We keep hearing the same thing from small steel fabricators: batches of ten to fifty brackets and pipe flanges, and nobody to weld them. I want us to build a six-axis collaborative robot arm for MIG/MAG welding, with a hand-held teaching panel, that a welder can set up himself. Plan on 300 sets a year. It carries 5 kg at the tool face, torch and mount included, at 920 mm from the shoulder to the last axis, and every joint does 180°/s. The elbow should fold at least 150° each way, and the other joints should turn at least 300° each way so a pipe gets welded in one run.

It goes on the customer's own welding table: bare, level steel, 15 mm or thicker, often a bit oily. No drilling, and it must go anywhere on the table, not just at the edge. Keep the foot inside a 400 mm circle, and arm plus foot under 30 kg so two people can move it. It mustn't drop its load or slide round on the table when the power fails. Stray welding current must not find its way through the arm. Expect spatter and grinding dust.

Fixed items: the tool face is ISO 9409-1-50-4-M6. The torch is a 350 A gas-cooled one with a keyed 20 mm shank, fed by a 28.5 mm hose. Our controller gives 48 V, 20 A at peak. The teaching software runs on an 11.6 inch touch computer, 270 x 162 x 28 mm; the panel round it needs an emergency stop and a three-position enabling switch, and should stay under 1.5 kg. The welder also wants six teaching keys right by the torch. We're a turning and milling shop with two fitters. We can't cut gears or wind motors.

---

**1. What the shoulder has to hold**

The worst case is the arm stretched level. I allow 7.7 kg for the upper arm at 0.21 m, 3.6 kg for the forearm at 0.68 m, 1.9 kg at 0.80 m and 2.8 kg at 0.92 m. That is 9.81 x 8.16 = 80 N m. The 5 kg on the last axis adds 45 N m, so J2 holds about 125 N m. If all 5 kg hangs at the torch clamp with the wrist at its worst angle, the lever is 1.2 m and J2 holds about 139 N m.

A size 25 strain wave reducer at 121 to 1 has a mean limit of 140 N m and a peak of 217. A 1.6 N m motor gives 1.6 x 121 x 0.75 = 145 N m. The reducer therefore sets the rating at 140.

**2. Two joint sizes, three of each**

J3 holds about 55 N m with the load on the last axis. J4 holds about 23 N m with all 5 kg at the clamp. A size 17 reducer at 101 to 1 with a 0.42 N m motor gives 31 N m, enough for J4 to J6 but not for J3.

One size throughout would be simpler to stock. But three large wrist joints, each about 2.2 kg heavier, would add some 54 N m at J2, which has no room for it. Six tailored sizes would need six sets of casting dies.

**3. Links side by side, so that the elbow folds**

Each joint is a T: an output face at one end and a port in its side. The forearm runs 139 mm beside the upper arm, with 61 mm between the tubes. A fork-type elbow in one plane would stop when the tubes meet.

At 150° of bend J4's axis is 190 mm off the upper arm's line. With the wrist pointing outward, the next housing reaches at most 76 mm back from that axis, and it stands beside J2's link flange, whose radius is 59 mm. It clears that by 190 - 76 - 59 = 55 mm.

**4. Everything on one hollow axis**

An ordinary housed servomotor has no bore, and its cables would hang outside. I buy frameless motors, reducers, brakes and encoders and stack them behind the output face: reducer, motor, brake, two encoder rings with one reader between them, then the driver board. The large joint is 160 mm long and the small one 121.

A cable tube turns with the output inside the motor shaft, 19 mm in a 21 mm bore on the large joint. An aluminium shield centres the motor on the reducer, so the housing need not centre the motor.

J2's brake holds 2 x 121 = 242 N m, and a wrist brake 0.5 x 101 = 50 N m. Both exceed the loads above.

**5. Couplings that close from outside**

Axial screws could not be reached once two joints meet. Instead a spigot enters a socket, and eight radial countersunk screws lock it: M4 on the large size, M3 on the small. The countersinks lie 0.1 mm further from the face than the threads, so the heads pull the faces tight. At 217 N m the worst M4 of a large coupling takes about 0.5 kN in twist or 1 kN in bending. A rubber band covers the heads. The forearm tube is locked to the elbow in the same way but without a band. Its screws sit on a 34 mm radius, and the worst takes 2 x 217 / (8 x 0.034) = 1.6 kN.

**6. A full turn without slip rings**

Slip rings for 20 A and a data bus would not fit the 14 mm tube. Loose cores lie in three turns before each full-turn joint. On the large size the radius is 25 mm. A turn back leaves two turns at 25 x 3/2 = 37.5 mm, or 40 mm over the cores, inside a 44 mm wall. With only two turns of that length, one would remain at 75 mm and jam. J3 turns 165° each way and needs only slack.

**7. A foot that the first joint should not twist loose**

Screw clamps work only at a table's edge. Three switchable magnet blocks of 1,800 N at 136 mm radius work anywhere. On oiled steel they resist (5,400 + 310) x 0.12 x 0.136 = 93 N m of turning. Against tipping between two feet they give 1,800 x 0.241 + 3,600 x 0.037 = 567 N m, while J2's brake can give up to 242 / 0.75 = 323.

A 2 N m brake on J1 would put 242 N m into the table and spin the foot. Even 0.6 N m would give 73 N m at the joint, and the reducer's friction can raise that to 73 / 0.75 = 97 N m, more than the foot holds. J1 bears no weight, so its brake has 0.4 N m: 48 N m at the joint, or at most 0.4 x 121 / 0.75 = 65 N m with that friction. The foot's hold itself has to be tested. The controller keeps J1's ramps within 70 N m.

**8. Welding current stays outside**

The 28.5 mm hose cannot pass the joints, so two ball-joint guides lead it along the links. The torch sits in a slit phenolic bush with a 3 mm wall, of which 1.3 mm remains where its locating dowel enters. A 2 mm phenolic plate, shoulder bushes and ceramic dowels part the pedestal from the table.

**9. Teaching by hand**

A milled bracket slants down at 39° to hold the torch 187 mm beside J6, and the side of its sloping part carries the six keys. The panel is 346 x 220 mm, with an ear at the left for the emergency stop. The enabling switch lies on the back edge, under the forefinger.

**Making**

- Housings and elbow: A356, gravity die cast round cores, then machined. At 900 housings of each size a year a die pays, while pressure die casting would not. Walls are 3 to 3.5 mm away from seats and threads.
- Caps and panel shells: moulded PC-ABS, 2.5 mm walls, with draft.
- Carriers, shields, bridges, flanges and link tubes: turned aluminium, then drilled, and milled where they have slots or windows. Output flanges are 7075, the rest 6061.
- Motor shafts: 42CrMo4, turned and ground. Seal sleeves: hardened 100Cr6.
- Foot: laser-cut S235, bent and welded.
- Bracket and torch clamp: milled 6061.
- Boards, magnets, torch, connectors and touch computer: bought or made outside.

**Assembly and service**

1. Build each joint on the bench: motor and reducer from the front, brake, encoders and board from the rear. Pick a shim under each encoder ring to set its 0.5 mm gap.
2. Weld the foot, fit magnets and insulated pedestal.
3. Couple joints and links from the foot outward, threading the harness and laying its loops with the joints at zero.
4. Plug in, close the cable ties, fit gaskets and caps.
5. Fit adapter, bracket, torch and hose.

For service, three screws free a cap, and all seven plugs of that joint lie on top of its board.

**Check against the brief**

- 5 kg at 920 mm: not yet shown. Without the hose J2 holds under 130 N m of 140 even with the hose guides counted, but on estimated masses, so the links have to be weighed first. With all of it at the clamp the guides take 139 N m to about 141, so that pose is missed as continuous duty. The hose's own weight comes on top in both cases and is still to be measured. The controller averages J2's load over each program, hose included, and draws the arm in for the moves between welds where the mean passes 140 N m, which costs time.
- 180°/s: J1 to J3 motors run at 3,630 rpm and the wrist's at 3,030, under their 3,700 limit but over their rated 3,000. The large reducer has full life at only 87 N m and 2,000 rpm, the small one at 24 N m and that speed, so full speed with full load at full reach is missed as steady duty. The controller also keeps the tool within 1 m/s, so a joint gets full speed only with the tool within 1 / 3.14 = 0.32 m of its axis. Larger reducers would add weight, and a faster tool a longer stop: is full speed for short moves with the arm drawn in enough for you?
- Elbow 150°: met by the bare arm, with the wrist turned to clear the upper arm. The joint allows 165°, but there the forearm's hose guide comes up against the upper arm. With the hose fitted it is to be tested.
- Other joints 300°: the joints allow 360°, and so does the harness by calculation, though an opened wrist loop passes its wall by only 32 - 29.1 = 2.9 mm. J2 misses it in use, because its 420 mm arm pivots only 187 mm above the table: J3's housing touches down about 108° from upright. The others are to be tested with the hose fitted. A taller pedestal would not free J2: J3's output face swings only 74 mm from J1's axis, and the elbow reaches inward from there, so it would strike the pedestal, whose neck has a 58 mm radius. May J2 keep its shorter swing?
- Any place on the table, no drilling: met by the magnets' rating on thick, bare, level steel; their pull on a 15 mm plate is to be tested.
- 400 mm circle: met, 344 mm.
- 30 kg: met by estimate, 26.5 kg; to be weighed.
- Power failure: brakes hold the load. J1's gives 48 N m, or up to 65 with the reducer's friction, against 93 at the foot: met by calculation. The foot's hold is still to be tested on oily tables. J1's brake takes half as far again to stop the arm as one of 0.6 N m would, about 165 mm from 1 m/s against 110, so J1's top speed may have to drop: the stop is to be measured. J1's motor could overcome the magnets, so the ramp limit is a safety function.
- Stray current: insulated at both ends; to be tested. Grinding dust could bridge the bush's open slit, which has to be filled.
- Spatter and dust: lip seals, bands and gaskets on the joints; to be tested. The keypad lid and the panel's seam have no gasket in the model yet and need one.
- Tool face, torch shank and touch computer: met, with four M6 on a 50 mm circle, a keyed 20 mm bore and a 271 x 163 mm opening, 32 mm deep.
- 48 V, 20 A: missed with all joints at full power at once, since J2 alone can take 140 x 3.14 / 0.75 = 586 W of 960. The controller shares power between the joints: where the arm would draw more than 20 A, it slows them all together, which costs time.
- Panel: stop and enabling switch fitted; 1.3 kg by estimate, to be weighed.
- Six keys by the torch: met.
- Set up by the welder himself: six magnet knobs hold the foot without tools; teaching is to be tried with a welder.
- Collaborative: not shown. The force of a blow at 1 m/s has to be worked out and measured to ISO/TS 15066 before release.
- No gears or motors made here: met, they are bought. Whether two fitters can build 1,800 joints a year is not yet worked out, and has to be before release.
- Still open: the tilting load on J1's output bearing, to be confirmed with the gear maker.

The averaging of J2's load, the sharing of power, J1's ramp limit and the tool's 1 m/s limit are the controller's work and have no shape in the model that follows. All four must be ready before release.

design.py (build123d, millimetres) builds the pieces and their assembly, and ends with product, the parts list, where each made piece names the folder of its shop programs. Its other words: bodies: what moves as one, the first standing still; joins: how the copies of a body hold; joints: a tree, each at 0 in the pose drawn; couples: gears, screws, belts and cables; cables: drawn only; order: each copy with the way it comes from, and how far; show: about six seconds of the product at work; stands: false if it is held, hung or bolted down; mounted: what a wall, door or bench holds; yearly: how many are made in a year; spec: the ratings, loads, sizes and flows of such a product; drives: what moves each axis; tools: tool points with their payload; unit: two parts of one bought reducer or screw. Part 1 of 4:

FILE: design.py
"""Six-axis welding cobot, 5 kg at 920 mm from shoulder to last axis, with magnetic base, MIG/MAG torch and teach pendant."""

import math
from functools import cache

from build123d import *


UPPER_ARM, FOREARM, ELBOW_OFFSET = 420, 380, 52
JOINT_RANGE, ELBOW_RANGE = 360, 165  # each way from a joint's zero
BASE_TURN, SHOULDER_LEAN, ELBOW_BEND, WRIST_1_TURN, WRIST_2_TURN, TOOL_TURN = POSE = 15, 36, 112, 10, -10, 61

# Fits and features that all joints share
LEAD_IN, EDGE_BREAK = 0.5, 0.4
PLAY, MOTOR_PLAY, SPIGOT_PLAY, BOND = 0.03, 0.08, 0.06, 0.06  # off a pilot, the motor's rims (which centre nothing), a spigot that a dowel clocks, and a bonded seat
CENTRING_PLAY, DOWEL_PLAY = 0.01, 0.02  # off the two pilots that centre the motor on its reducer, and round a dowel's free end
DRAW = 0.1  # a coupling's countersinks lie this much further from its face than the threads, so that the heads pull the faces tight
PRESS, JOURNAL_PRESS, RUBBER_PRESS = 0.02, 0.01, 0.2  # on the cable tube, a k5 bearing journal, and a seal or grommet
LIP_RAMP, SEAL_SINK, SEAL_STOP, TRACK_L = 15, 0.5, 0.4, 9  # the cone that opens the inner seal's lip, that seal's seat, and the length of its track
O_RING_GROOVE, O_RING_PLAY = {1: (1.5, 0.75), 1.5: (2, 1.15)}, 0.1  # width and depth by the cord: a quarter squeezed, three quarters full
GROMMET_L, GROMMET_WALL, BEAD_AT, BEAD_W, BEAD_H, MOUTH_R = 5, 0.8, 2.5, 1.5, 0.4, 0.5  # a grommet's bead lies in a groove behind the tube's rounded mouth
BAND_STRETCH = 0.021
SEAM_SLANT = 23
CAP_WALL, CAP_DRAFT, WELL_D, BADGE_DEPTH, BOSS_FILLET = 2.5, 1, 6.5, 0.4, 0.8
CAP_RIBS, RIB_T, RIB_DRAFT, RIB_REACH, RIB_PLAY = 12, 1.85, 0.5, 4, 0.2  # they centre the cap in the housing
GASKET, GASKET_FITTED, GASKET_WIDTH = 3, 2, 3  # self-adhesive closed-cell foam
COUPLING_SCREWS, REDUCER_SCREWS, OUTPUT_SCREWS, WAVE_SCREWS, TUBE_SCREWS, PILLARS = 8, 12, 16, 4, 8, 3
COUPLING_START, BRIDGE_SCREW_START, LEG_START, PILLAR_START, READER_START = 22.5, 46, 53, 60, 90
MOTOR_LEAD_ANGLE, READER_LEAD_ANGLE, BRAKE_LEAD_ANGLE, TUBE_PLUG_ANGLES = 120, 210, 240, (262, 212)
PLUG_SLOT = 13, 6  # in the motor carrier; it passes the phase plug, 10.5 x 5
DOWEL_D, DOWEL_LENGTH, DOWEL_DEPTH = 3, 8, 4.5
BEARING_WIDTH, SEAL_WIDTH, WAVE_SPRING, BOARD, READER_GAP, PILLAR_STUD = 7, 7, 1.5, 1.6, 0.5, 6
WAVE_SPRING_FREE = 4
PILLAR_THREAD, PILLAR_FLOOR = 6, 1.5  # a stock pillar's female thread at most, and what a short one keeps below it
OUTPUT_SEAL_WIDTH, REDUCER_RECESS, SHIELD_SPIGOT = 5, 2, 2.5
SNAP_T, SNAP_W, GROOVE_W, GROOVE_DEPTH, GROOVE_LAND = 1.5, 2.3, 1.6, 0.6, 1.5  # the ring that locks the front bearing
CARRIER_WALL, CARRIER_HEAD, STATOR_BOND = 2, 9.5, 0.05  # the sleeve round the stator, and the disc that takes brake and bridge
DECK, BRIDGE_SKIRT, BRIDGE_FILLET, BRIDGE_SCREW, BRIDGE_THREAD, UNDER_BOARD = 4, 2, 16, 30, 6, 2.5  # the deck is as thick as its bearing
CODE_HUB, THERMAL_PAD = 0.5, 3
MOTOR_SHIM, OUTPUT_SHIM, SHIM_PLAY, READER_PLAY = 0.5, 1, 0.1, 1  # the shims are picked in steps of 0.1, which holds each encoder's gap within 0.1
BASE_BRAKE = 0.4
EFFICIENCY = 0.75  # of a reducer under load
PITCH = {2.5: 0.45, 3: 0.5, 4: 0.7, 6: 1, 8: 1.25}
CLEARANCE = {2.5: 2.9, 3: 3.4, 4: 4.5, 6: 6.6, 8: 9}
HEAD = {2.5: 4.5, 3: 5.5, 4: 7, 6: 10, 8: 13}
KEY = {2.5: 2, 3: 2.5, 4: 3, 6: 5, 8: 6}
COUNTERBORE = {3: 6, 4: 8, 6: 11}
COUNTERSINK = {3: 6.8, 4: 9}


class Joint:
    """A joint module. z runs from the output face to the cap; the side port points along +x."""

    def __init__(self):
        # The torque that motor and reducer bear without a pause while holding or at welding speeds; at 2000 rpm the reducer's full life allows at_speed.
        self.rated = min(self.mean_limit, int(self.motor_torque * self.ratio * EFFICIENCY))
        self.r = self.d / 2
        self.spigot_h = self.ring_h + self.band_h
        self.coupling_z = self.ring_h + self.band_h / 2 - DRAW
        self.dowel_r = (self.spigot_d + self.spigot_bore) / 4
        self.nose_z = self.spigot_h + 0.5
        self.output_z = self.nose_z + self.floor
        self.race_z = self.output_z + self.output_h
        self.shield_z = self.race_z + self.race_h
        self.spline_top = self.shield_z - REDUCER_RECESS - 1.2
        self.recess_d = self.output_d + 1
        self.carrier_z = self.shield_z + self.flange
        self.seat_z = self.carrier_z + self.flange
        self.bulkhead_top = self.seat_z + self.bulkhead_h
        self.front_bearing_z = self.carrier_z - self.lip - BEARING_WIDTH
        self.groove_z = self.front_bearing_z - GROOVE_W
        self.shaft_z = self.front_bearing_z - 2
        self.wave_web_z = self.shaft_z - 4
        self.wave_z = self.output_z + 3.5
        self.seal_z = self.wave_z + SEAL_SINK
        self.sleeve_z = self.output_z + 2
        self.o_ring_sink = O_RING_GROOVE[self.cord][1] / 2
        self.stack_z = self.carrier_z + 1.5 + self.winding
        self.stack_top = self.stack_z + self.stack
        self.rear_bearing_z = self.stack_top + self.winding + 1.5
        self.shaft_room_z = self.carrier_z + 2, self.rear_bearing_z - 3
        self.spring_z = self.rear_bearing_z + BEARING_WIDTH
        self.brake_z = self.spring_z + WAVE_SPRING + self.lip
        self.reader_z = self.brake_z + self.pillars[0]
        self.motor_ring_z = self.reader_z - READER_GAP - self.code_h
        self.output_ring_z = self.reader_z + BOARD + READER_GAP
        self.deck_z = self.output_ring_z + self.code_h + CODE_HUB
        self.deck_top = self.deck_z + DECK
        self.tube_top = self.deck_top + 1
        self.tube_ends = [Pos(0, 0, self.nose_z) * Rot(180, 0, 0), Pos(0, 0, self.tube_top)]
        self.plug_slot = Rot(0, 0, MOTOR_LEAD_ANGLE) * Pos(self.lead_r - 0.5, 0, self.brake_z) * Rot(0, 0, 90)
        self.bridge_d, self.bridge_bore = self.carrier_d + 2 * BRIDGE_SKIRT, self.brake_d + 1
        self.bridge_screw_z = self.brake_z - BRIDGE_THREAD + BRIDGE_SCREW
        self.board_z = self.deck_top + UNDER_BOARD
        self.board_top = self.board_z + BOARD
        self.edge_r = self.board_d / 2 - 0.5
        self.well_z = self.board_top + self.pillars[1]
        self.pad_place = Rot(0, 0, MOTOR_LEAD_ANGLE) * Pos(self.phase_r + 2, 0, self.deck_top)
        self.port = Pos(self.port_x, 0, self.port_z) * Rot(0, 90, 0)
        self.seam = Plane(Pos(0, 0, self.seam_z) * Rot(0, -SEAM_SLANT, 0))


class Large(Joint):
    name = "Large"
    d, length, port_z, port_x, port_d, blend, seam_z, bevel, badge_d = 120, 160, 87, 74, 116, 6, 127, 7, 58
    ring_d, ring_h, band_h, band_seat = 118, 4.5, 10, 114
    wall, spigot_d, spigot_bore, floor, bulkhead_h, bulkhead_bore = 3.5, 106, 92, 6, 10, 92
    m, small_m, coupling_screw, reducer_screw, output_screw, brake_screw, cap_screw = 4, 3, 10, 35, 12, 20, 6  # screws
    size, ratio, at_speed, mean_limit, peak = 25, 121, 87, 140, 217  # high-torque reducer: N m at 2000 rpm, on average and at peak
    reducer_d, reducer_pcd, race_h, output_d, output_pcd, output_h, pilot_d, hat_d = 110, 102, 21, 85, 77, 13, 64, 63
    cord, flange_o_ring, shield_o_ring, track_d = 1.5, 65, 88, 20  # the seals of the grease chamber
    stator_d, stator_bore, stack, winding, rim, rotor_bore, motor_torque = 70, 51, 26, 5, 2, 40, 1.6
    flange, carrier_d, lip, lead_r, lead_hole = 3, 86, 2, 30, 7
    front_bearing, rear_bearing, tube_bearing, preload, seal_d = (35, 47), (30, 42), (17, 23), 250, 95  # 6807, 6806 and 6703; N
    shaft_bore, shaft_room, wave_pcd, flats, code_seat = 21, 33, 28, 26, 25
    brake_d, brake_h, brake_pcd, brake_torque = 68, 14, 60, 2
    code_d, code_h, tube_d, tube_bore = 44, 4, 19, 14  # encoder rings and cable tube
    motor_shim_d, output_shim_d = 35, 24  # DIN 988
    pillar_r, pillars, leg_w, pad, board_d, board_hole = 39, (20, 10), 20, (16, 36), 100, 24
    power_d, motor_lead_d, lanes, phase_r, loop_r, bight_r = 2.5, 4, (2, -3), 29, 25, 36  # harness
    link_d, link_bore, link_wall, link_flange_h, link_web, link_relief = 80, 64, 2.5, 34, 7, 8  # the link tube at this size's port


class Small(Joint):
    name = "Small"
    d, length, port_z, port_x, port_d, blend, seam_z, bevel, badge_d = 90, 121, 60, 60, 86, 3.5, 93, 5, 42
    ring_d, ring_h, band_h, band_seat = 88, 3.5, 8, 85
    wall, spigot_d, spigot_bore, floor, bulkhead_h, bulkhead_bore = 3, 78, 64, 5, 8.5, 67
    m, small_m, coupling_screw, reducer_screw, output_screw, brake_screw, cap_screw = 3, 2.5, 10, 30, 10, 16, 5  # screws
    size, ratio, at_speed, mean_limit, peak = 17, 101, 24, 39, 54  # reducer: N m at 2000 rpm, on average and at peak
    reducer_d, reducer_pcd, race_h, output_d, output_pcd, output_h, pilot_d, hat_d = 80, 74, 17, 60, 54, 9.5, 45, 44
    cord, flange_o_ring, shield_o_ring, track_d = 1, 46, 63, 15  # the seals of the grease chamber
    stator_d, stator_bore, stack, winding, rim, rotor_bore, motor_torque = 50, 35, 14, 4, 1.6, 26, 0.42
    flange, carrier_d, lip, lead_r, lead_hole = 2.5, 64, 1.5, 21, 5
    front_bearing, rear_bearing, tube_bearing, preload, seal_d = (25, 37), (20, 32), (12, 18), 100, 68  # 6805, 6804 and 6701; N
    shaft_bore, shaft_room, wave_pcd, flats, code_seat = 14, 21.5, 19.3, 17, 16
    brake_d, brake_h, brake_pcd, brake_torque = 48, 11, 41, 0.5
    code_d, code_h, tube_d, tube_bore = 30, 3, 13, 9.5  # encoder rings and cable tube
    motor_shim_d, output_shim_d = 22, 18  # DIN 988
    pillar_r, pillars, leg_w, pad, board_d, board_hole = 28, (15, 5), 16, (12, 26), 78, 16
    power_d, motor_lead_d, lanes, phase_r, loop_r, bight_r = 2.1, 3, (1.5, -2.3), 23, 18, 26  # harness
    link_d, link_bore, link_wall, link_flange_h, link_web, link_relief = 76, 62, 2, 22, 6, 0  # the link tube at this size's port


LARGE, SMALL = Large(), Small()

# Link tubes and elbow
LINK_PILOT, LINK_THREAD, LINK_COLLAR = 3, 11, 14
LINK_SCREW = {4: 16, 3: 12}
ELBOW_FACE, ELBOW_THROAT = 70, 12
ELBOW_ROWS = [(0, 116, 92), (15, 113, 103), (30, 107, 100), (45, 99, 92), (60, 91, 84), (75, 84, 74), (90, 80, 56)]  # angle, outside, and inside
ELBOW_SPIGOT_D, ELBOW_SPIGOT_H, ELBOW_SCREW_AT = 68, 20, 11
UPPER_TUBE = UPPER_ARM - 2 * (LARGE.port_x + LARGE.link_flange_h)
FORE_TUBE = FOREARM - ELBOW_FACE - SMALL.port_x - SMALL.link_flange_h

# Magnetic base and pedestal
BASE_H, BASE_PLATE, BASE_WALL, BASE_LIFT, BASE_BEND = 42, 8, 3, 1, 3
ARM_KNEE, ARM_TIP = 103, 170
MAGNET_L, MAGNET_W, MAGNET_H, KNOB_PITCH, MAGNET_SCREW_PITCH, MAGNET_SCREW_Z = 68, 46, 42, 34, 20, 20
MAGNET_R = ARM_TIP - MAGNET_L / 2
WALL_HOLE_D, WALL_HOLE_Z = 3, 10
PEDESTAL_D, PEDESTAL_H, PEDESTAL_FOOT, PEDESTAL_PCD, FLARE_R = 148, 56, 10, 132, 56
SCALLOP_R, SCALLOP_AT = 40, 97.5
PEDESTAL_ROOM, PEDESTAL_ROOM_H, PEDESTAL_THROAT, BASE_DOWEL_R = 104, 44, 88, 62
INSULATOR_T, INSULATOR_HOLE, SCREW_BUSH_D, SCREW_COLLAR_D, SCREW_COLLAR_H = 2, 6.5, 10, 16, 1.5  # they part the arm's earth from the welding table
WASHER_BORE, WASHER_D, WASHER_T = 8.4, 15, 1.6  # ISO 7092, which stays clear of the scallop's wall; the pedestal's screws take 12 N m, and again after a day: 8.3 kN each, 68 MPa on a collar
INLET_Z, INLET_FACE, INLET_SPOT, INLET_THREAD = 29, 59, 28, 20  # M20 x 1.5

# Tool end; its flange is ISO 9409-1-50-4-M6
TOOL_H, BUTTON_Z = 42, -19
TOOL_ROOM, TOOL_ROOM_D, TOOL_NECK = 33, 72, 4
FLANGE_D, FLANGE_H, FLANGE_PCD, FLANGE_RECESS, FLANGE_DOWEL, FLANGE_THREAD = 63, 6, 50, 31.5, 6, 11
BUTTON_D, BUTTON_PITCH, BUTTON_L, BUTTON_FACE, BUTTON_SPOT = 12, 0.75, 18, 44, 16
M8_FACE, M8_POCKET, M8_L, M8_PLUG = 39, 17, 14, 36  # M8 socket to IEC 61076-2-104
TOOL_BOARD_D, TOOL_PILLAR_R, TOOL_PILLAR, TOOL_PILLAR_START = 48, 17.5, 6, 30

# Torch mount, from the tool flange; x points to the torch
ADAPTER_D, ADAPTER_H = 72, 18
ADAPTER_PILOT, ADAPTER_POCKET_D, ADAPTER_POCKET_H = 4, 25, 19
ADAPTER_THREAD, LAP_THREAD, CLAMP_THREAD = 13.5, 10, 13
ADAPTER_SINK, BRACKET_SINK, LAP_SINK, CLAMP_SINK = 7, 12, 5, 4.5  # counterbores
BRACKET_W, BRACKET_SLANT, HEAD_BACK, HEAD_H, HEAD_TOP_KNEE, HEAD_LOW_KNEE = 44, 39, -28, 25, 38, 31
FOOT_IN, FOOT_OUT, FOOT_Z, LAP_H, BRACKET_FILLET = 143, 168, -166, 25, 10
BRACKET_SCREW_X = 20
BRACKET_DOWELS = [(5, -17), (5, 17)]  # off the middle, so that the bracket goes on one way only
LAP_SCREWS = [(150.5, -148), (160.5, -148), (155.5, -158)]
KEYS, KEY_PITCH, KEY_MIDDLE_X = 6, 17.5, 98
KEY_WALL, KEY_POCKET_L, KEY_POCKET_W, LID_L, LID_W, LID_T, LID_PLAY, LID_SCREW_X = 6, 124, 17, 158, 20, 1.5, 0.4, 74
KEYPAD_L, KEYPAD_W, KEYPAD_SCREW_X, KEY_PLUG_Y, LEDGE_L, LEDGE_DEPTH = 138, 13, 65, 2, 140, 12
TORCH_X, CLAMP_H, CLAMP_OUT, CLAMP_GAP, CLAMP_SCREWS = 187, 37, 205, 1, (33, 19)
BUSH_D, TORCH_SHANK, BUSH_SLIT, BUSH_FLANGE_D, BUSH_FLANGE_H, BUSH_PROUD = 26, 20, 2.5, 34, 3, 1
TORCH_KEY_D, TORCH_KEY_L, BUSH_DOWEL, BUSH_DOWEL_Z, BUSH_DOWEL_IN = 3, 8, 6, 31, 1.5  # they clock the torch in its bush and the bush in its block
TORCH_D, TORCH_COLLAR, TORCH_BODY, FERRULE_H, FERRULE_FLATS = 40, 25, 80, 30, 39
COVER_R, COVER_LOW, COVER_H, COVER_START, COVER_ARC, COVER_SCREW_Z, COVER_SCREWS = 22, 4, 50, 20, 105, 32, (35, 110)
NECK_D, NECK_STRAIGHT, NECK_BEND_R, NECK_ANGLE, NECK_END = 16, 65, 60, 45, 36
SLEEVE_L, DIFFUSER_L, NOZZLE_L = 32, 9, 76
HOSE_D = 28.5

# Hose guides
UPPER_GUIDE_AT, FORE_GUIDE_AT, GUIDE_D, GUIDE_H, GUIDE_BALL = 212, 180, 70, 28, 52
STRAP_W, STRAP_T, PAD_H, GUIDE_STAND, GUIDE_SCREWS, GUIDE_LUG = 22, 1, 6, 32, 40, 16

# Pendant, from the middle of its screen
PENDANT_AT, PENDANT_TURN = (444, 57), -29
PENDANT_L, PENDANT_FRONT, PENDANT_BACK, PENDANT_H, PENDANT_CORNER, PENDANT_SEAM, PENDANT_RIM = 312, -103, 117, 38, 22, 26, 5
EAR_X, EAR_END, EAR_ROOT, POD_X, POD_RAMP, BELLY_Z = -190, -2, 25, -150, 35, 16
EYE_X, EYE_W, EYE_TOP, EYE_DEPTH = -161, 9, 15, 1.2
PANEL_T, MODULE_L, MODULE_W, MODULE_H, SCREEN_L, SCREEN_W = 2, 270, 162, 28, 257, 144  # 11.6 inch, 16 to 9
PANEL_TAPE, PANEL_PLAY, MODULE_PLAY = 0.5, 0.6, 0.5  # foam tape under the glass, and room round glass and module, let the bezel move with heat
STOP_AT, STOP_HOLE, POWER_AT = (-162, -73), 16.2, (-164, -12)
PENDANT_SCREW_X, PENDANT_SCREW_Y = (-75, -10, 55, 120), 94
PENDANT_WALL, PENDANT_DRAFT, GLAND_HOLE, GLAND_DROP, GLAND_X, ENABLE_X = 2.5, 1.5, 12.2, 10, 88, -110
TUB_FILLET, TUB_BOSS_FILLET = 1.5, 0.65  # inside the tub: between its walls, and at the roots of its screw wells
PAD_D, PENDANT_SOLE, PENDANT_FEET = 10, 3, [(-172, -86), (128, -74), (128, 78), (-138, 98)]  # rubber feet

# Connectors on the boards, mated: length, width, height
POWER_PLUG, SIGNAL_PLUG = (5.2, 10.2, 13), (4.5, 8, 8)  # upright
ANGLED_POWER_PLUG, MOTOR_PLUG, ANGLED_SIGNAL_PLUG, ENCODER_PLUG = (13, 10.2, 8), (13, 12, 8), (8, 8, 7), (7, 9, 7)  # side entry
PLUG_MOUTH, STROKES = 5, (6.5, 4.5)  # a saddle stands back by the stroke of the power or the bus plug
CLIP_L, CLIP_T, CLIP_EDGE, TIE_W, TIE_T, TIE_HEAD = 3.8, 0.4, 1.5, 2.5, 1, (4.7, 3.6, 5)
POWER_PITCH, PHASE_PITCH, PIN_HOLE = 5, 3.5, 1.8
OUTLET_Y, BUS_D, LEAD_D, WIRE_D, BEND = (5.5, -5.5), 1.6, 1.6, 1.2, 3.2  # a lead bends on BEND diameters

# The harness has no jacket. It runs in two lanes: two power cores, and the two twisted pairs of the bus.
LANES = "power", "bus"
LOOP_TURNS, LOOP_PITCH, LOOP_LANES = 3, 5, (0.8, -1.3)  # the service loop before a joint's output, as laid on loop_r with the joint at zero
PORT_LOOP_END, BIGHT_DROP = 90, 10  # the angle at which a loop or bight ends in a side port, and how much deeper than a loop a bight begins
P_CLIP_BORE, P_CLIP_W, P_CLIP_T, P_CLIP_REACH = 5, 6, 1, 7
ANCHOR_PILLAR, ANCHOR_R, ANCHOR_ANGLE = 10, 48, 20  # the pillar of a P-clip, and its place in the pedestal
ANCHOR_STUD, ANCHOR_SCREW = 5, 6  # that pillar's stud and the clip's screw end short of the floors of their threads
TOOL_CURL, TOOL_HEADINGS = 7.5, (122, 141)  # each lane's bend from the last P-clip in to its plug on the tool board

UP = (Align.CENTER, Align.CENTER, Align.MIN)
DOWN = (Align.CENTER, Align.CENTER, Align.MAX)
OUTWARD, FLIP = Rot(0, 90, 0), Rot(180, 0, 0)
SLOPE = math.tan(math.radians(BRACKET_SLANT))
KEY_MIDDLE_Z = -ADAPTER_H - HEAD_H / 2 - SLOPE * (KEY_MIDDLE_X - (HEAD_TOP_KNEE + HEAD_LOW_KNEE) / 2)
KEY_FACE = Pos(KEY_MIDDLE_X, BRACKET_W / 2, KEY_MIDDLE_Z) * Rot(0, BRACKET_SLANT, 0) * Rot(-90, 0, 0)
LID_FACE = KEY_FACE * Pos(0, 0, -BRACKET_W) * FLIP
KEY_X = [(k - KEYS / 2) * KEY_PITCH for k in range(KEYS + 1)]  # the socket, then the keys
KEYPAD = LID_FACE * Pos(0, 0, -LEDGE_DEPTH)
KEY_PLUGS = [Pos(x, KEY_PLUG_Y, BOARD) * Rot(0, 0, -90) for x in KEY_X]
BUSH_PIN = Pos(-BUSH_D / 2, 0, BUSH_DOWEL_Z) * OUTWARD
ELBOW_END = Pos(ELBOW_FACE, 0, -ELBOW_OFFSET) * OUTWARD
ELBOW_PIN = Rot(0, 0, 90) * Pos(SMALL.link_d / 2, 0, ELBOW_SCREW_AT) * OUTWARD
INLET = Pos(0, INLET_FACE, INLET_Z) * Rot(-90, 0, 0)
PEDESTAL_ANCHOR = Rot(0, 0, ANCHOR_ANGLE) * Pos(ANCHOR_R, 0, PEDESTAL_ROOM_H) * Rot(0, 180, 0)
TOOL_ANCHOR = Pos(0, -TOOL_PILLAR_R, BOARD) * Rot(0, 0, -90)
P_CLIP_EYE = Pos(P_CLIP_REACH, 0, ANCHOR_PILLAR + P_CLIP_T + P_CLIP_BORE / 2)
KNOBS = [Pos(side * KNOB_PITCH / 2, 0, MAGNET_H) for side in (-1, 1)]
MAGNET_COVER_SCREWS = [knob * corner for knob in KNOBS for corner in GridLocations(22, 34, 2, 2).locations]
GUIDE_CLOSER = Pos(GUIDE_LUG / 2, GUIDE_D / 2 - 5) * OUTWARD
BUTTONS = [Rot(0, 0, turn) * Pos(BUTTON_FACE, 0, BUTTON_Z) * OUTWARD for turn in (0, 180)]
TOOL_SOCKET = Pos(0, M8_FACE, BUTTON_Z) * Rot(-90, 0, 0)
TOOL_INLETS = [Pos(0, y, BOARD) * Rot(0, 0, 90) for y in (2, -5)]
TOOL_OUTLETS = [Rot(0, 0, turn) * Pos(-17, 0, BOARD) for turn in (180, 0, 270)]
PENDANT_SLOPE = math.tan(math.radians(PENDANT_DRAFT))
PANEL_SEAT = PANEL_T + PANEL_TAPE
PENDANT_GLAND, PENDANT_ENABLE = (Pos(x, PENDANT_BACK, PENDANT_SEAM) * Rot(-90 - PENDANT_DRAFT, 0, 0) * Pos(0, GLAND_DROP) for x in (GLAND_X, ENABLE_X))


def profile(*corners, plane=Plane.XZ):
    """A closed outline through (radius, z) corners; a third number chamfers that corner or, if negative, rounds it."""
    with BuildSketch(plane) as outline:
        Polygon(*[c[:2] for c in corners], align=None)
        for x, y, size in (c for c in corners if len(c) == 3):
            corner = outline.vertices().sort_by_distance((x, y, 0))[0]
            chamfer(corner, size) if size > 0 else fillet(corner, -size)
    return outline.sketch


def ring_profile(bore, outside, z0, z1, edge=0.3):
    return profile((bore / 2, z0, edge), (outside / 2, z0, edge), (outside / 2, z1, edge), (bore / 2, z1, edge))


def spigot_profile(d, bore, height, place=Location()):
    """A hollow spigot with its lead-in, standing on the face at place."""
    r = (d - SPIGOT_PLAY) / 2
    return place * profile((bore / 2, 0), (r, 0), (r, height, LEAD_IN), (bore / 2, height))


def circle_of(radius, count, z=0, start=0):
    return [Rot(0, 0, start + k * 360 / count) * Pos(radius, 0, z) for k in range(count)]


def radial(d, z, place=Location()):
    """The places of a coupling's screws, facing outward on diameter d."""
    return [place * p * OUTWARD for p in circle_of(d / 2, COUPLING_SCREWS, z, COUPLING_START)]


def pillar_places(j, z):
    return circle_of(j.pillar_r, PILLARS, z, PILLAR_START)


def reader_places(j, z):
    return circle_of(j.pillar_r, PILLARS, z, READER_START)


def bridge_screw_places(j, z):
    return circle_of(j.pillar_r, PILLARS, z, BRIDGE_SCREW_START)


def brake_screw_places(j, z):
    return circle_of(j.brake_pcd / 2, PILLARS, z, PILLAR_START)


def reducer_screw_places(j, z):
    return circle_of(j.reducer_pcd / 2, REDUCER_SCREWS, z, 180 / REDUCER_SCREWS)


def tube_screw_places(j, z):
    return circle_of((j.link_d + j.link_bore) / 4, TUBE_SCREWS, z, COUPLING_START)


def tube_dowel_place(j, z):
    return Pos(-(j.link_d + j.link_bore) / 4, 0, z)


def strand_d(j, lane):
    return (j.power_d, BUS_D)[lane]


def edge_leads(j):
    """The leads that come over a driver board's edge: where each passes it, its diameter, and its width."""
    rows = {"motor": (MOTOR_LEAD_ANGLE, 0, j.motor_lead_d, 1), "brake": (BRAKE_LEAD_ANGLE, 0, LEAD_D, 1), "encoder": (READER_LEAD_ANGLE, 0, LEAD_D, 1)}
    rows |= {f"port {name}": (0, OUTLET_Y[lane], strand_d(j, lane), 2) for lane, name in enumerate(LANES)}
    return {name: (Rot(0, 0, angle) * Pos(j.edge_r, y), d, strands * d) for name, (angle, y, d, strands) in rows.items()}


def connector_places(j):
    """The mouths of a driver board's seven connectors. All stand on top, right under the cap: two face the cable tube, five the edge."""
    top = Pos(0, 0, j.board_top)
    places = {name: top * edge * Rot(0, 0, 180) * Pos(j.edge_r - j.phase_r if name == "motor" else BEND * d, 0) for name, (edge, d, _) in edge_leads(j).items()}
    for lane, name in enumerate(LANES):
        saddle_and_stroke = Pos(CLIP_L + STROKES[lane], 0)
        places[f"port {name}"] *= saddle_and_stroke
        places[f"tube {name}"] = top * Rot(0, 0, TUBE_PLUG_ANGLES[lane]) * Pos(j.board_hole / 2 + CLIP_EDGE, j.lanes[lane]) * saddle_and_stroke
    return places


def clip_places(j, lane):
    """The two saddles of a lane, at the port and at the tube; the heads of their ties point away from the other lane."""
    return [connector_places(j)[f"{end} {LANES[lane]}"] * Pos(-STROKES[lane] - CLIP_L / 2, 0) * Rot(0, 0, 180 * (lane + turn)) for end, turn in (("port", 1), ("tube", 0))]


# Made pieces of a joint


@cache
def housing_skin(j):
    with BuildPart() as skin:
        revolve(profile((0, j.nose_z), (j.r, j.nose_z), (j.r, j.length), (0, j.length)).rotate(Axis.Z, 180), Axis.Z)
        with Locations(j.port):
            Cylinder(j.port_d / 2, j.port_x, align=DOWN)
        fillet(skin.edges().filter_by(GeomType.BSPLINE), j.blend)
    return skin.part


@cache
def housing_room(j):
    """The cored room behind the bulkhead and in the side port"""
    inside, neck = j.r - j.wall, j.port_d / 2 - j.wall
    with BuildPart() as room:
        revolve(j.port * profile((0, -j.port_x), (neck, -j.port_x), (neck, -j.wall - 3, -3), (j.spigot_bore / 2, -j.wall), (j.spigot_bore / 2, 30), (0, 32)), Axis(j.port))
        Cylinder(j.r, j.bulkhead_top + 2.5, align=UP, rotation=(0, 0, 180), mode=Mode.SUBTRACT)
        barrel = profile((0, 0), (j.bulkhead_bore / 2, 0), (j.bulkhead_bore / 2, j.bulkhead_top - 0.5), (inside, j.bulkhead_top + 0.5, -1.5), (inside, j.length + 25), (0, j.length + 28))
        revolve(barrel.rotate(Axis.Z, 180), Axis.Z)
    return room.part


def housing(j):
    nose, bore = j.band_seat / 2 + 0.5, j.reducer_d / 2
    with BuildPart() as part:
        add(housing_skin(j))
        revolve(spigot_profile(j.spigot_d, j.spigot_bore - 2, j.spigot_h, j.port), Axis(j.port))
        add(housing_room(j), mode=Mode.SUBTRACT)
        split(bisect_by=j.seam, keep=Keep.BOTTOM)
        revolve(profile((0, 0), (nose, 0), (nose, j.output_z + 0.5), (bore, j.output_z + 0.5, LEAD_IN), (bore, j.seat_z), (0, j.seat_z)), Axis.Z, mode=Mode.SUBTRACT)
        with Locations(reducer_screw_places(j, j.seat_z)):
            Cylinder(j.m / 2, j.bulkhead_h + 2, align=UP, mode=Mode.SUBTRACT)
        with Locations(radial(j.spigot_d, j.coupling_z, j.port)):
            Hole(j.m / 2, 10)
        with Locations(j.port * Pos(j.dowel_r, 0, j.spigot_h)):
            Hole(DOWEL_D / 2, DOWEL_DEPTH + 1)
    return part.part


def cap_outline(j, inset):
    """The cap's drafted wall and bevelled crown, inset from its outside."""
    low = j.seam_z - j.r * math.tan(math.radians(SEAM_SLANT)) - 2
    top, knee = j.length - inset, j.length - 0.7 * j.bevel - 0.55 * inset
    r = j.r - inset - (knee - low) * math.tan(math.radians(CAP_DRAFT))
    return profile((0, low), (j.r - inset, low), (r, knee, inset - 4), (r - j.bevel + 0.7 * inset, top, inset - 5), (0, top))


def well_outline(j, inset):
    """A screw well, or with inset the boss round it."""
    r, z = WELL_D / 2 + inset, j.well_z + (0 if inset else CAP_WALL)
    return profile((0, z), (r, z), (r + 0.3, j.length + 1), (0, j.length + 1))


@cache
def cap_body(j, inset):
    """The solid inside the cap's outer face or, with inset, the room under it."""
    with BuildPart() as body:
        revolve(cap_outline(j, inset), Axis.Z)
        for place in pillar_places(j, 0):
            revolve(place * well_outline(j, 0.7 * inset), Axis(place), mode=Mode.SUBTRACT)
        if not inset:
            with Locations((0, 0, j.length)):
                Cone(j.badge_d / 2 - BADGE_DEPTH, j.badge_d / 2, BADGE_DEPTH, align=DOWN, mode=Mode.SUBTRACT)
        else:
            fillet([edge for boss in body.faces().sort_by(Axis.Z)[-1].inner_wires() for edge in boss.edges()], BOSS_FILLET)
    return body.part


@cache
def cap_rib(j, k):
    """A drafted rib down the cap's wall; its foot enters the housing"""
    angle, bore, wall = (k + 0.5) * 360 / CAP_RIBS, j.r - j.wall - RIB_PLAY, j.r - 2
    rim = j.seam_z + bore * math.cos(math.radians(angle)) * math.tan(math.radians(SEAM_SLANT))
    foot, step, top = rim - RIB_REACH, rim + GASKET, j.length - 1.5
    with BuildPart() as rib:
        with BuildSketch(Plane.XY.offset(top)):
            with Locations((j.board_d / 2 + 0.4, 0)):
                Rectangle(15, RIB_T, align=(Align.MIN, Align.CENTER))
        extrude(amount=foot - top, taper=RIB_DRAFT)
        outline = profile((0, foot), (bore - 0.1, foot, LEAD_IN), (bore, step), (wall, step), (wall, top - 0.6 * j.bevel), (wall - j.bevel, top), (0, top))
        extrude(outline, RIB_T, both=True, mode=Mode.INTERSECT)
    return rib.part.rotate(Axis.Z, angle)


def cap(j):
    with BuildPart() as part:
        add(cap_body(j, 0))
        add(cap_body(j, CAP_WALL), mode=Mode.SUBTRACT)
        split(bisect_by=j.seam.offset(GASKET_FITTED), keep=Keep.TOP)
        add([cap_rib(j, k) for k in range(CAP_RIBS)])
        with Locations(pillar_places(j, j.well_z)):
            Hole(CLEARANCE[3] / 2, CAP_WALL + 1)
    return part.part


def gasket(j):
    stretch = 1 / math.cos(math.radians(SEAM_SLANT))
    inside = j.r - j.wall - RIB_PLAY
    outside = inside + GASKET_WIDTH
    with BuildPart() as part:
        with BuildSketch():
            Ellipse(outside * stretch, outside)
            Ellipse(inside * stretch, inside, mode=Mode.SUBTRACT)
        extrude(amount=GASKET)
    return part.part


def groove_radius(j, bore):
    """The middle of a face groove; the O-ring of this bore lies at its outer wall, where the pressure pushes it."""
    return bore / 2 + j.cord + O_RING_PLAY - O_RING_GROOVE[j.cord][0] / 2


def o_ring_groove(j, bore, z):
    """The groove in a face at z, whichever way that looks."""
    (width, depth), r = O_RING_GROOVE[j.cord], groove_radius(j, bore)
    return profile((r - width / 2, z - depth), (r + width / 2, z - depth), (r + width / 2, z + depth), (r - width / 2, z + depth))


def output_flange(j):
    socket, seat, hub, pilot = j.spigot_d / 2, j.band_seat / 2, (j.tube_d - 1) / 2, (j.pilot_d - PLAY) / 2
    with BuildPart() as part:
        outline = profile((socket, 0, LEAD_IN), (j.ring_d / 2, 0, LEAD_IN), (j.ring_d / 2, j.ring_h), (seat, j.ring_h), (seat, j.output_z, LEAD_IN),
                          (pilot, j.output_z), (pilot, j.sleeve_z, LEAD_IN), (hub, j.sleeve_z, 0.3), (hub, j.nose_z), (socket, j.nose_z))
        revolve(outline, Axis.Z)
        revolve(o_ring_groove(j, j.flange_o_ring, j.output_z), Axis.Z, mode=Mode.SUBTRACT)
        with Locations(circle_of(j.output_pcd / 2, OUTPUT_SCREWS)):
            Hole(CLEARANCE[j.m] / 2)
        with Locations((j.dowel_r, 0)):
            Hole((DOWEL_D + DOWEL_PLAY) / 2)
        with Locations(radial(j.band_seat, j.coupling_z + DRAW)):
            CounterSinkHole(CLEARANCE[j.m] / 2, COUNTERSINK[j.m] / 2, 6, 90)
    return part.part


def ramp(rise):
    """The length of a cone that opens a seal's lip by rise."""
    return rise / math.tan(math.radians(LIP_RAMP))


def bead_groove(j, end):
    r, far = j.tube_bore / 2, -BEAD_AT - BEAD_W
    return end * profile((r, far), (r + BEAD_H, far), (r + BEAD_H, -BEAD_AT), (r, -BEAD_AT))


def cable_tube(j):
    """Its front seat is pressed through the seal sleeve into the output flange; its rear journal takes a shim, the output encoder's ring and a bearing."""
    bore, r, seat, journal = j.tube_bore / 2, j.tube_d / 2, (j.tube_d - 1 + PRESS) / 2, (j.tube_bearing[0] + JOURNAL_PRESS) / 2
    front, rear, rise = j.sleeve_z + TRACK_L, j.output_ring_z - OUTPUT_SHIM, (j.tube_d - j.tube_bearing[0]) / 6
    with BuildPart() as part:
        outline = profile((bore, j.nose_z, -MOUTH_R), (seat, j.nose_z, 0.3), (seat, front), (r, front), (r, rear - ramp(rise)), (r - rise, rear),
                          (journal, rear), (journal, j.tube_top, 0.3), (bore, j.tube_top, -MOUTH_R))
        revolve(outline, Axis.Z)
        for end in j.tube_ends:
            revolve(bead_groove(j, end), Axis.Z, mode=Mode.SUBTRACT)
    return part.part


def seal_sleeve(j):
    """The hardened, plunge-ground track of the inner seal. Its cone rises from the tube without a step"""
    bore, foot, r, top = (j.tube_d - 1) / 2, j.tube_d / 2, j.track_d / 2, j.sleeve_z + TRACK_L
    with BuildPart() as part:
        revolve(profile((bore, j.sleeve_z), (r, j.sleeve_z, 0.3), (r, top - ramp(r - foot)), (foot, top), (bore, top)), Axis.Z)
    return part.part


def seam_band(j):
    """Covers a coupling's screws; its bore is drawn as moulded, under the size of its seat."""
    bore = round(j.band_seat * (1 - BAND_STRETCH), 1) / 2
    with BuildPart() as part:
        revolve(profile((bore, 0), (j.ring_d / 2, 0, -0.5), (j.ring_d / 2, j.band_h, -0.5), (bore, j.band_h)), Axis.Z)
    return part.part


def snap_groove(j):
    seat = j.front_bearing[1] / 2
    return profile((seat, j.groove_z), (seat + GROOVE_DEPTH, j.groove_z), (seat + GROOVE_DEPTH, j.front_bearing_z), (seat, j.front_bearing_z))


def front_shield(j):
    """Centres the motor on the reducer: a pilot in the flexspline's recess, a spigot in the carrier's bore.
    The front bearing lies between its lip and a snap ring, and takes the wave generator's thrust both ways."""
    seat, rim, nose, lip_z = j.front_bearing[1] / 2, (j.reducer_d - MOTOR_PLAY) / 2, j.groove_z - GROOVE_LAND, j.carrier_z - j.lip
    pilot, pilot_z = (j.recess_d - CENTRING_PLAY) / 2, j.shield_z - REDUCER_RECESS + 0.5
    spigot, inside, top = (j.stator_d + STATOR_BOND - CENTRING_PLAY) / 2, j.stator_d / 2 - 0.75 * j.rim, j.carrier_z + SHIELD_SPIGOT
    with BuildPart() as part:
        outline = profile((seat, nose, 0.3), (seat + 2, nose, LEAD_IN), (seat + 2, pilot_z), (pilot, pilot_z, 0.3), (pilot, j.shield_z), (rim, j.shield_z), (rim, j.carrier_z, 0.3),
                          (spigot, j.carrier_z), (spigot, top, 0.3), (inside, top), (inside, j.carrier_z), (seat - 1.5, j.carrier_z), (seat - 1.5, lip_z), (seat, lip_z))
        revolve(outline, Axis.Z)
        revolve(snap_groove(j), Axis.Z, mode=Mode.SUBTRACT)
        revolve(o_ring_groove(j, j.shield_o_ring, j.shield_z), Axis.Z, mode=Mode.SUBTRACT)
        with Locations(reducer_screw_places(j, j.carrier_z)):
            Hole(CLEARANCE[j.m] / 2)
    return part.part


def motor_carrier(j):
    stator, seat, rim, spring_top = (j.stator_d + STATOR_BOND) / 2, j.rear_bearing[1] / 2, (j.reducer_d - MOTOR_PLAY) / 2, j.brake_z - j.lip
    winding, sleeve, head_z = (j.stator_d - j.rim) / 2, j.stator_d / 2 + CARRIER_WALL, j.brake_z - CARRIER_HEAD
    with BuildPart() as part:
        outline = profile((stator, j.carrier_z, LEAD_IN), (rim, j.carrier_z, 0.3), (rim, j.seat_z), (sleeve, j.seat_z), (sleeve, head_z), (j.carrier_d / 2, head_z),
                          (j.carrier_d / 2, j.brake_z, LEAD_IN), (seat - 2.5, j.brake_z), (seat - 2.5, spring_top), (seat, spring_top), (seat, j.rear_bearing_z, LEAD_IN),
                          (winding, j.rear_bearing_z), (winding, j.stack_top), (stator, j.stack_top))
        revolve(outline, Axis.Z)
        with Locations(reducer_screw_places(j, j.seat_z)):
            Hole(CLEARANCE[j.m] / 2)
        with Locations(reader_places(j, j.brake_z) + bridge_screw_places(j, j.brake_z)):
            Hole(1.5, PILLAR_STUD + 1)
        with Locations(brake_screw_places(j, j.brake_z)):
            Hole(j.small_m / 2, 12)
        with BuildSketch(Plane(j.plug_slot)):
            SlotOverall(*PLUG_SLOT)
        extrude(amount=j.rear_bearing_z - j.brake_z, mode=Mode.SUBTRACT)
    return part.part


def bridge_window(j, k):
    """The opening between a leg of the rear bridge and the next."""
    apex = j.leg_w / 2 / math.sin(math.radians(60))
    with BuildSketch() as window:
        Polygon((apex, 0), *[Vector(apex, 0) + Vector(j.bridge_d, 0).rotate(Axis.Z, side) for side in (-60, 60)], align=None)
        fillet(window.vertices().sort_by(Axis.X)[0], BRIDGE_FILLET)
    return window.sketch.rotate(Axis.Z, LEG_START + 60 + 120 * k)


def rear_bridge(j):
    """Three legs, piloted on the motor carrier, and a deck. It centres the cable tube's bearing,
    carries board and cap, and leads the transistors' heat to the housing"""
    r, pilot, bore, seat, rim, foot = j.bridge_d / 2, (j.carrier_d + PLAY) / 2, j.bridge_bore / 2, j.tube_bearing[1] / 2, j.pillar_r - 4.5, j.brake_z - BRIDGE_SKIRT
    with BuildPart() as part:
        outline = profile((pilot, foot, 0.3), (r, foot, 0.3), (r, j.board_z, 0.3), (rim, j.board_z), (rim, j.deck_top), (seat, j.deck_top), (seat, j.deck_z, 0.3),
                          (bore, j.deck_z), (bore, j.brake_z, LEAD_IN), (pilot, j.brake_z))
        revolve(outline, Axis.Z)
        extrude(bridge_window(j, 0), j.deck_z, mode=Mode.SUBTRACT)
        extrude(Pos(0, 0, j.deck_top) * bridge_window(j, 0), UNDER_BOARD, mode=Mode.SUBTRACT)
        for k in (1, 2):
            extrude(bridge_window(j, k), j.board_z, mode=Mode.SUBTRACT)
        with Locations(bridge_screw_places(j, j.board_z)):
            CounterBoreHole(CLEARANCE[3] / 2, COUNTERBORE[3] / 2, j.board_z - j.bridge_screw_z)
        with Locations(pillar_places(j, j.board_z)):
            Hole(1.5, PILLAR_STUD)
    return part.part


def shaft_room(j):
    """The shaft is hollowed out under the rotor, for less mass and inertia."""
    low, high = j.shaft_room_z
    return profile((j.shaft_bore / 2, low), (j.shaft_room / 2, low), (j.shaft_room / 2, high), (j.shaft_bore / 2, high))


def motor_shaft(j):
    bore, seat = j.shaft_bore / 2, (j.rotor_bore - BOND) / 2
    front, rear = ((bearing[0] + JOURNAL_PRESS) / 2 for bearing in (j.front_bearing, j.rear_bearing))
    code, shoulder, end = (j.code_seat - PLAY) / 2, j.front_bearing_z + BEARING_WIDTH, j.motor_ring_z + j.code_h
    with BuildPart() as part:
        outline = profile((bore, j.shaft_z), (front, j.shaft_z, 0.3), (front, shoulder), (front + 1.5, shoulder), (front + 1.5, j.carrier_z + 1),
                          (seat + 2.5, j.carrier_z + 1), (seat + 2.5, j.stack_z - 2), (seat, j.stack_z - 2), (seat, j.rear_bearing_z - 1, 0.3),
                          (rear + 1.5, j.rear_bearing_z - 1), (rear + 1.5, j.rear_bearing_z), (rear, j.rear_bearing_z), (rear, j.spring_z), (rear - 0.3, j.spring_z + 1),
                          (rear - 0.3, j.motor_ring_z - MOTOR_SHIM, 0.3), (code, j.motor_ring_z - MOTOR_SHIM), (code, end, 0.3), (bore, end))
        revolve(outline, Axis.Z)
        revolve(shaft_room(j), Axis.Z, mode=Mode.SUBTRACT)
        with Locations(circle_of(j.flats / 2 + 5, 4, j.brake_z)):  # the brake's hub
            Box(10, 30, 30, align=UP, mode=Mode.SUBTRACT)
        with Locations(circle_of(j.wave_pcd / 2, WAVE_SCREWS, j.shaft_z)):
            Hole(j.small_m / 2, 7)
    return part.part

def rotor_sleeve(j):
    with BuildPart() as part:
        revolve(ring_profile(j.rotor_bore, j.rotor_bore + 5, j.stack_top + 2, j.rear_bearing_z - 1), Axis.Z)
    return part.part


def pin_row(count, pitch, place=Location()):
    return [place * Pos(0, (k - (count - 1) / 2) * pitch) for k in range(count)]


def behind_mouth(place, sizes):
    """Where the pins of a side-entry socket stand."""
    return place * Pos(0.8 * sizes[0], 0)


def driver_board(j):
    places = connector_places(j)
    with BuildPart() as part:
        Cylinder(j.board_d / 2, BOARD, align=UP)
        Hole(j.board_hole / 2)
        with Locations(pillar_places(j, 0)):
            Hole(1.6)
        with BuildSketch():
            for edge, d, width in edge_leads(j).values():  # an open notch for each lead
                with Locations(edge):
                    SlotOverall(3 * d + width - 1.5, width + 1.5)
        extrude(amount=BOARD, mode=Mode.SUBTRACT)
        pins = [pin for name in ("tube power", "port power") for pin in pin_row(2, POWER_PITCH, behind_mouth(places[name], ANGLED_POWER_PLUG))]
        pins += pin_row(3, PHASE_PITCH, behind_mouth(places["motor"], MOTOR_PLUG))
        with Locations([Pos(0, 0, -j.board_z) * pin for pin in pins]):
            Hole(PIN_HOLE / 2)
    return part.part


def link_flange(j):
    """The flared end of a link tube; its socket takes a housing's spigot."""
    socket, seat, pilot, top = j.spigot_d / 2, j.band_seat / 2, (j.link_bore + 1 - SPIGOT_PLAY) / 2, j.link_flange_h
    relief = [(j.link_d / 2 + 1, j.nose_z + j.link_relief), (j.spigot_bore / 2, j.nose_z)] if j.link_relief else []
    with BuildPart() as part:
        outline = profile((socket, 0, LEAD_IN), (seat, 0, 0.3), (seat, j.spigot_h), (j.ring_d / 2, j.spigot_h), (j.ring_d / 2, j.spigot_h + 2), (j.link_d / 2, top),
                          (pilot, top), (pilot, top + LINK_PILOT, LEAD_IN), (pilot - 3, top + LINK_PILOT, LEAD_IN), (pilot - 3, j.nose_z + j.link_relief), *relief, (socket, j.nose_z))
        revolve(outline, Axis.Z)
        with Locations(tube_screw_places(j, top - j.link_web)):
            Hole(CLEARANCE[j.m] / 2, j.link_web)
            Cylinder(COUNTERBORE[j.m] / 2, top, align=DOWN, mode=Mode.SUBTRACT)
        with Locations((j.dowel_r, 0, j.nose_z)):
            Hole((DOWEL_D + DOWEL_PLAY) / 2, 4)
        with Locations(tube_dowel_place(j, top)):
            Hole((DOWEL_D + DOWEL_PLAY) / 2)
        with Locations(radial(j.band_seat, j.coupling_z + DRAW)):
            CounterSinkHole(CLEARANCE[j.m] / 2, COUNTERSINK[j.m] / 2, 6, 90)
    return part.part


def trim_ring(j):
    """Closes the groove of the seam band on a link flange."""
    with BuildPart() as part:
        revolve(ring_profile(j.band_seat + 0.1, j.ring_d, 0, j.ring_h), Axis.Z)
    return part.part


def make_large_housing():
    return housing(LARGE)


def make_small_housing():
    return housing(SMALL)


def make_large_cap():
    return cap(LARGE)


def make_small_cap():
    return cap(SMALL)


def make_large_gasket():
    return gasket(LARGE)


def make_small_gasket():
    return gasket(SMALL)


def make_large_output_flange():
    return output_flange(LARGE)


def make_small_output_flange():
    return output_flange(SMALL)


def make_large_cable_tube():
    return cable_tube(LARGE)


def make_small_cable_tube():
    return cable_tube(SMALL)


def make_large_seal_sleeve():
    return seal_sleeve(LARGE)


def make_small_seal_sleeve():
    return seal_sleeve(SMALL)


def make_large_seam_band():
    return seam_band(LARGE)


def make_small_seam_band():
    return seam_band(SMALL)


def make_large_front_shield():
    return front_shield(LARGE)


def make_small_front_shield():
    return front_shield(SMALL)


def make_large_motor_carrier():
    return motor_carrier(LARGE)


def make_small_motor_carrier():
    return motor_carrier(SMALL)


def make_large_rear_bridge():
    return rear_bridge(LARGE)


def make_small_rear_bridge():
    return rear_bridge(SMALL)


def make_large_motor_shaft():
    return motor_shaft(LARGE)


def make_small_motor_shaft():
    return motor_shaft(SMALL)


def make_large_rotor_sleeve():
    return rotor_sleeve(LARGE)


def make_small_rotor_sleeve():
    return rotor_sleeve(SMALL)


def make_large_driver_board():
    return driver_board(LARGE)


def make_small_driver_board():
    return driver_board(SMALL)


def make_large_link_flange():
    return link_flange(LARGE)


def make_small_link_flange():
    return link_flange(SMALL)


def make_large_trim_ring():
    return trim_ring(LARGE)


def make_small_trim_ring():
    return trim_ring(SMALL)


# Links


def tube_collar(j, end, inward):
    """The corners of a tube's thick end, from its outside to the thin wall behind; it takes a flange's pilot and screws."""
    r, bore, seat, step, collar = j.link_d / 2, j.link_bore / 2, (j.link_bore + 1) / 2, end + inward * (LINK_PILOT + 1), end + inward * LINK_COLLAR
    return [(r, end, 0.3), (seat, end, 0.3), (seat, step), (bore, step), (bore, collar), (r - j.link_wall, collar)]


def make_upper_arm_tube():
    j = LARGE
    with BuildPart() as part:
        revolve(profile(*tube_collar(j, UPPER_TUBE, -1), *reversed(tube_collar(j, 0, 1))), Axis.Z)
        with Locations(tube_screw_places(j, 0) + tube_screw_places(j, UPPER_TUBE)):
            Hole(j.m / 2, LINK_THREAD)
        with Locations(tube_dowel_place(j, 0), tube_dowel_place(j, UPPER_TUBE)):
            Hole(DOWEL_D / 2, DOWEL_DEPTH + 1)
    return part.part


def make_forearm_tube():
    j = SMALL
    r, socket = j.link_d / 2, ELBOW_SPIGOT_D / 2
    with BuildPart() as part:
        revolve(profile(*tube_collar(j, FORE_TUBE, -1), (r - j.link_wall, ELBOW_SPIGOT_H), (socket, ELBOW_SPIGOT_H), (socket, 0, LEAD_IN), (r, 0, 0.3)), Axis.Z)
        with Locations(tube_screw_places(j, FORE_TUBE)):
            Hole(j.m / 2, LINK_THREAD - 3)
        with Locations(Rot(0, 0, 180) * tube_dowel_place(j, FORE_TUBE), ELBOW_PIN):
            Hole(DOWEL_D / 2, DOWEL_DEPTH + 1)
        with Locations(radial(j.link_d, ELBOW_SCREW_AT + DRAW)):
            CounterSinkHole(CLEARANCE[4] / 2, COUNTERSINK[4] / 2, 6, 90)
    return part.part


def quartered_circle(d):
    """A round section whose four arcs keep a loft from twisting."""
    return Face(Wire([Edge.make_circle(d / 2, start_angle=start, end_angle=start + 90) for start in (0, 90, 180, 270)]))


@cache
def elbow_body(hollow):
    """The horn that turns from the third joint into the forearm, or the room inside it."""
    places = [Pos(ELBOW_FACE, 0, 0) * Rot(0, -angle, 0) * Pos(-ELBOW_THROAT - outside / 2, 0, 0) for angle, outside, _ in ELBOW_ROWS]
    with BuildPart() as body:
        loft([place * quartered_circle(inside if hollow else outside) for place, (_, outside, inside) in zip(places, ELBOW_ROWS)])
    return body.part


def make_elbow():
    j = LARGE
    with BuildPart() as part:
        add(elbow_body(False))
        add(elbow_body(True), mode=Mode.SUBTRACT)
        revolve(spigot_profile(j.spigot_d, j.spigot_bore, j.spigot_h), Axis.Z)
        revolve(spigot_profile(ELBOW_SPIGOT_D, ELBOW_ROWS[-1][2], ELBOW_SPIGOT_H, ELBOW_END), Axis(ELBOW_END))
        with Locations(radial(j.spigot_d, j.coupling_z) + radial(ELBOW_SPIGOT_D, ELBOW_SCREW_AT, ELBOW_END)):
            Hole(j.m / 2, 9)
        with Locations((j.dowel_r, 0, j.spigot_h)):
            Hole(DOWEL_D / 2, DOWEL_DEPTH + 1)
        with Locations(ELBOW_END * ELBOW_PIN):
            Hole((DOWEL_D + DOWEL_PLAY) / 2, 12)
    return part.part


# Base


def wall_corners():
    """The outer face of a base wall, from the tip of the arm along +x to the tip of the next."""
    side = MAGNET_W / 2 + BASE_WALL
    half = [Vector(ARM_TIP, side), Vector(ARM_KNEE, side)]
    return half + [Vector(p.X, -p.Y).rotate(Axis.Z, 120) for p in reversed(half)]


def wall_section():
    with BuildSketch() as section:
        with BuildLine():
            FilletPolyline(*wall_corners(), radius=BASE_BEND)
            offset(amount=BASE_WALL, side=Side.LEFT)
        make_face()
    return section.sketch


def make_base_wall():
    with BuildPart() as part:
        extrude(Pos(0, 0, BASE_LIFT) * wall_section(), BASE_H - BASE_LIFT, dir=(0, 0, 1))
        with Locations(magnet_screw_places(1) + [Rot(0, 0, 120) * p for p in magnet_screw_places(-1)]):
            Hole(CLEARANCE[4] / 2, BASE_WALL + 1)
        with Locations(wall_hole_places(1) + [Rot(0, 0, 120) * p for p in wall_hole_places(-1)]):
            Hole(WALL_HOLE_D / 2, BASE_WALL + 1)
    return part.part


def magnet_screw_places(side):
    return [Pos(MAGNET_R + k * MAGNET_SCREW_PITCH, side * (MAGNET_W / 2 + BASE_WALL), MAGNET_SCREW_Z) * Rot(-90 * side, 0, 0) for k in (-1, 0, 1)]


def wall_hole_places(side):
    """The two open holes below the outer screws."""
    return [Pos(0, 0, WALL_HOLE_Z - MAGNET_SCREW_Z) * p for p in magnet_screw_places(side)[1:]]


def make_base_plate():
    with BuildPart() as part:
        with BuildSketch():
            Polygon(*[p.rotate(Axis.Z, turn) for turn in (0, 120, 240) for p in wall_corners()], align=None)
            offset(amount=-BASE_WALL)
            with PolarLocations(ARM_TIP, 3):
                Rectangle(2 * MAGNET_L + 2, 2 * MAGNET_W, mode=Mode.SUBTRACT)
        extrude(amount=BASE_PLATE)
        with Locations(circle_of(PEDESTAL_PCD / 2, 4, 0, 45)):
            Hole(4)
        with Locations(circle_of(BASE_DOWEL_R, 2, 0, 90)):
            Hole(3)
    return part.part


def make_insulating_plate():
    with BuildPart() as part:
        Cylinder(PEDESTAL_D / 2, INSULATOR_T, align=UP)
        with Locations(circle_of(PEDESTAL_PCD / 2, 4, 0, 45)):
            Hole(SCREW_BUSH_D / 2)
        with Locations(circle_of(BASE_DOWEL_R, 2, 0, 90)):
            Hole(INSULATOR_HOLE / 2)
    return part.part


def make_pedestal():
    j = LARGE
    foot, neck, throat, spigot, top = PEDESTAL_D / 2, j.port_d / 2, PEDESTAL_THROAT / 2, (j.spigot_d - SPIGOT_PLAY) / 2, PEDESTAL_H + j.spigot_h
    flare_top = PEDESTAL_FOOT + 1 + math.sqrt(FLARE_R**2 - (FLARE_R - foot + neck) ** 2)
    with BuildPart() as part:
        with BuildSketch(Plane.XZ):
            with BuildLine():
                Polyline((neck, flare_top), (neck, PEDESTAL_H), (spigot, PEDESTAL_H), (spigot, top - LEAD_IN), (spigot - LEAD_IN, top), (j.spigot_bore / 2, top),
                         (j.spigot_bore / 2, PEDESTAL_H), (throat, PEDESTAL_H - 2), (throat, PEDESTAL_ROOM_H), (PEDESTAL_ROOM / 2, PEDESTAL_ROOM_H), (PEDESTAL_ROOM / 2, 0),
                         (foot - LEAD_IN, 0), (foot, LEAD_IN), (foot, PEDESTAL_FOOT + 1))
                RadiusArc((foot, PEDESTAL_FOOT + 1), (neck, flare_top), FLARE_R)
            make_face()
        revolve(axis=Axis.Z)
        with Locations(circle_of(SCALLOP_AT, 4, PEDESTAL_FOOT, 45)):
            Cylinder(SCALLOP_R, PEDESTAL_H, align=UP, mode=Mode.SUBTRACT)
        with Locations(circle_of(PEDESTAL_PCD / 2, 4, 0, 45)):
            Hole(SCREW_BUSH_D / 2)
        with Locations(circle_of(BASE_DOWEL_R, 2, 0, 90)):
            Hole(3.05, 8)
        with Locations(radial(j.spigot_d, PEDESTAL_H + j.coupling_z)):
            Hole(j.m / 2, 10)
        with Locations((j.dowel_r, 0, top)):
            Hole(DOWEL_D / 2, DOWEL_DEPTH + 1)
        with Locations(INLET):
            Cylinder(INLET_SPOT / 2, 20, align=UP, mode=Mode.SUBTRACT)
            Hole(INLET_THREAD / 2, 12)
        with Locations(PEDESTAL_ANCHOR):
            Hole(1.5, PILLAR_STUD + 1)
    return part.part


# Tool end and torch mount


def make_tool_flange():
    j, face = SMALL, -TOOL_H - FLANGE_H
    with BuildPart() as part:
        outline = profile((0, face + FLANGE_H), (FLANGE_RECESS / 2, face + FLANGE_H), (FLANGE_RECESS / 2, face, LEAD_IN), (FLANGE_D / 2, face, LEAD_IN), (FLANGE_D / 2, -TOOL_H),
                          (j.r, -TOOL_H, -3), (j.r, 0, 1), (j.spigot_bore / 2, 0), (j.spigot_bore / 2, -TOOL_NECK), (TOOL_ROOM_D / 2, -TOOL_NECK), (TOOL_ROOM_D / 2, -TOOL_ROOM), (0, -TOOL_ROOM))
        revolve(outline, Axis.Z)
        revolve(spigot_profile(j.spigot_d, j.spigot_bore, j.spigot_h), Axis.Z)
        with Locations(circle_of(FLANGE_PCD / 2, 4, face, 45)):
            Hole(3, FLANGE_THREAD)
        with Locations((0, FLANGE_PCD / 2, face)):
            Hole(FLANGE_DOWEL / 2, 7)
        with Locations(radial(j.spigot_d, j.coupling_z)):
            Hole(j.m / 2, 10)
        with Locations((j.dowel_r, 0, j.spigot_h)):
            Hole(DOWEL_D / 2, DOWEL_DEPTH + 1)
        with Locations(tool_pillar_places(-TOOL_ROOM)):
            Hole(1.5, PILLAR_STUD + 1)
        with Locations(BUTTONS):
            Cylinder(BUTTON_SPOT / 2, 5, align=UP, mode=Mode.SUBTRACT)
            Hole(BUTTON_D / 2, 15)
        with BuildSketch(Plane(TOOL_SOCKET)):
            RectangleRounded(M8_POCKET, M8_POCKET, 2.5)
        extrude(amount=10, mode=Mode.SUBTRACT)
        with Locations(TOOL_SOCKET):
            Hole(4, 10)
    return part.part


def tool_pillar_places(z):
    return circle_of(TOOL_PILLAR_R, PILLARS, z, TOOL_PILLAR_START)
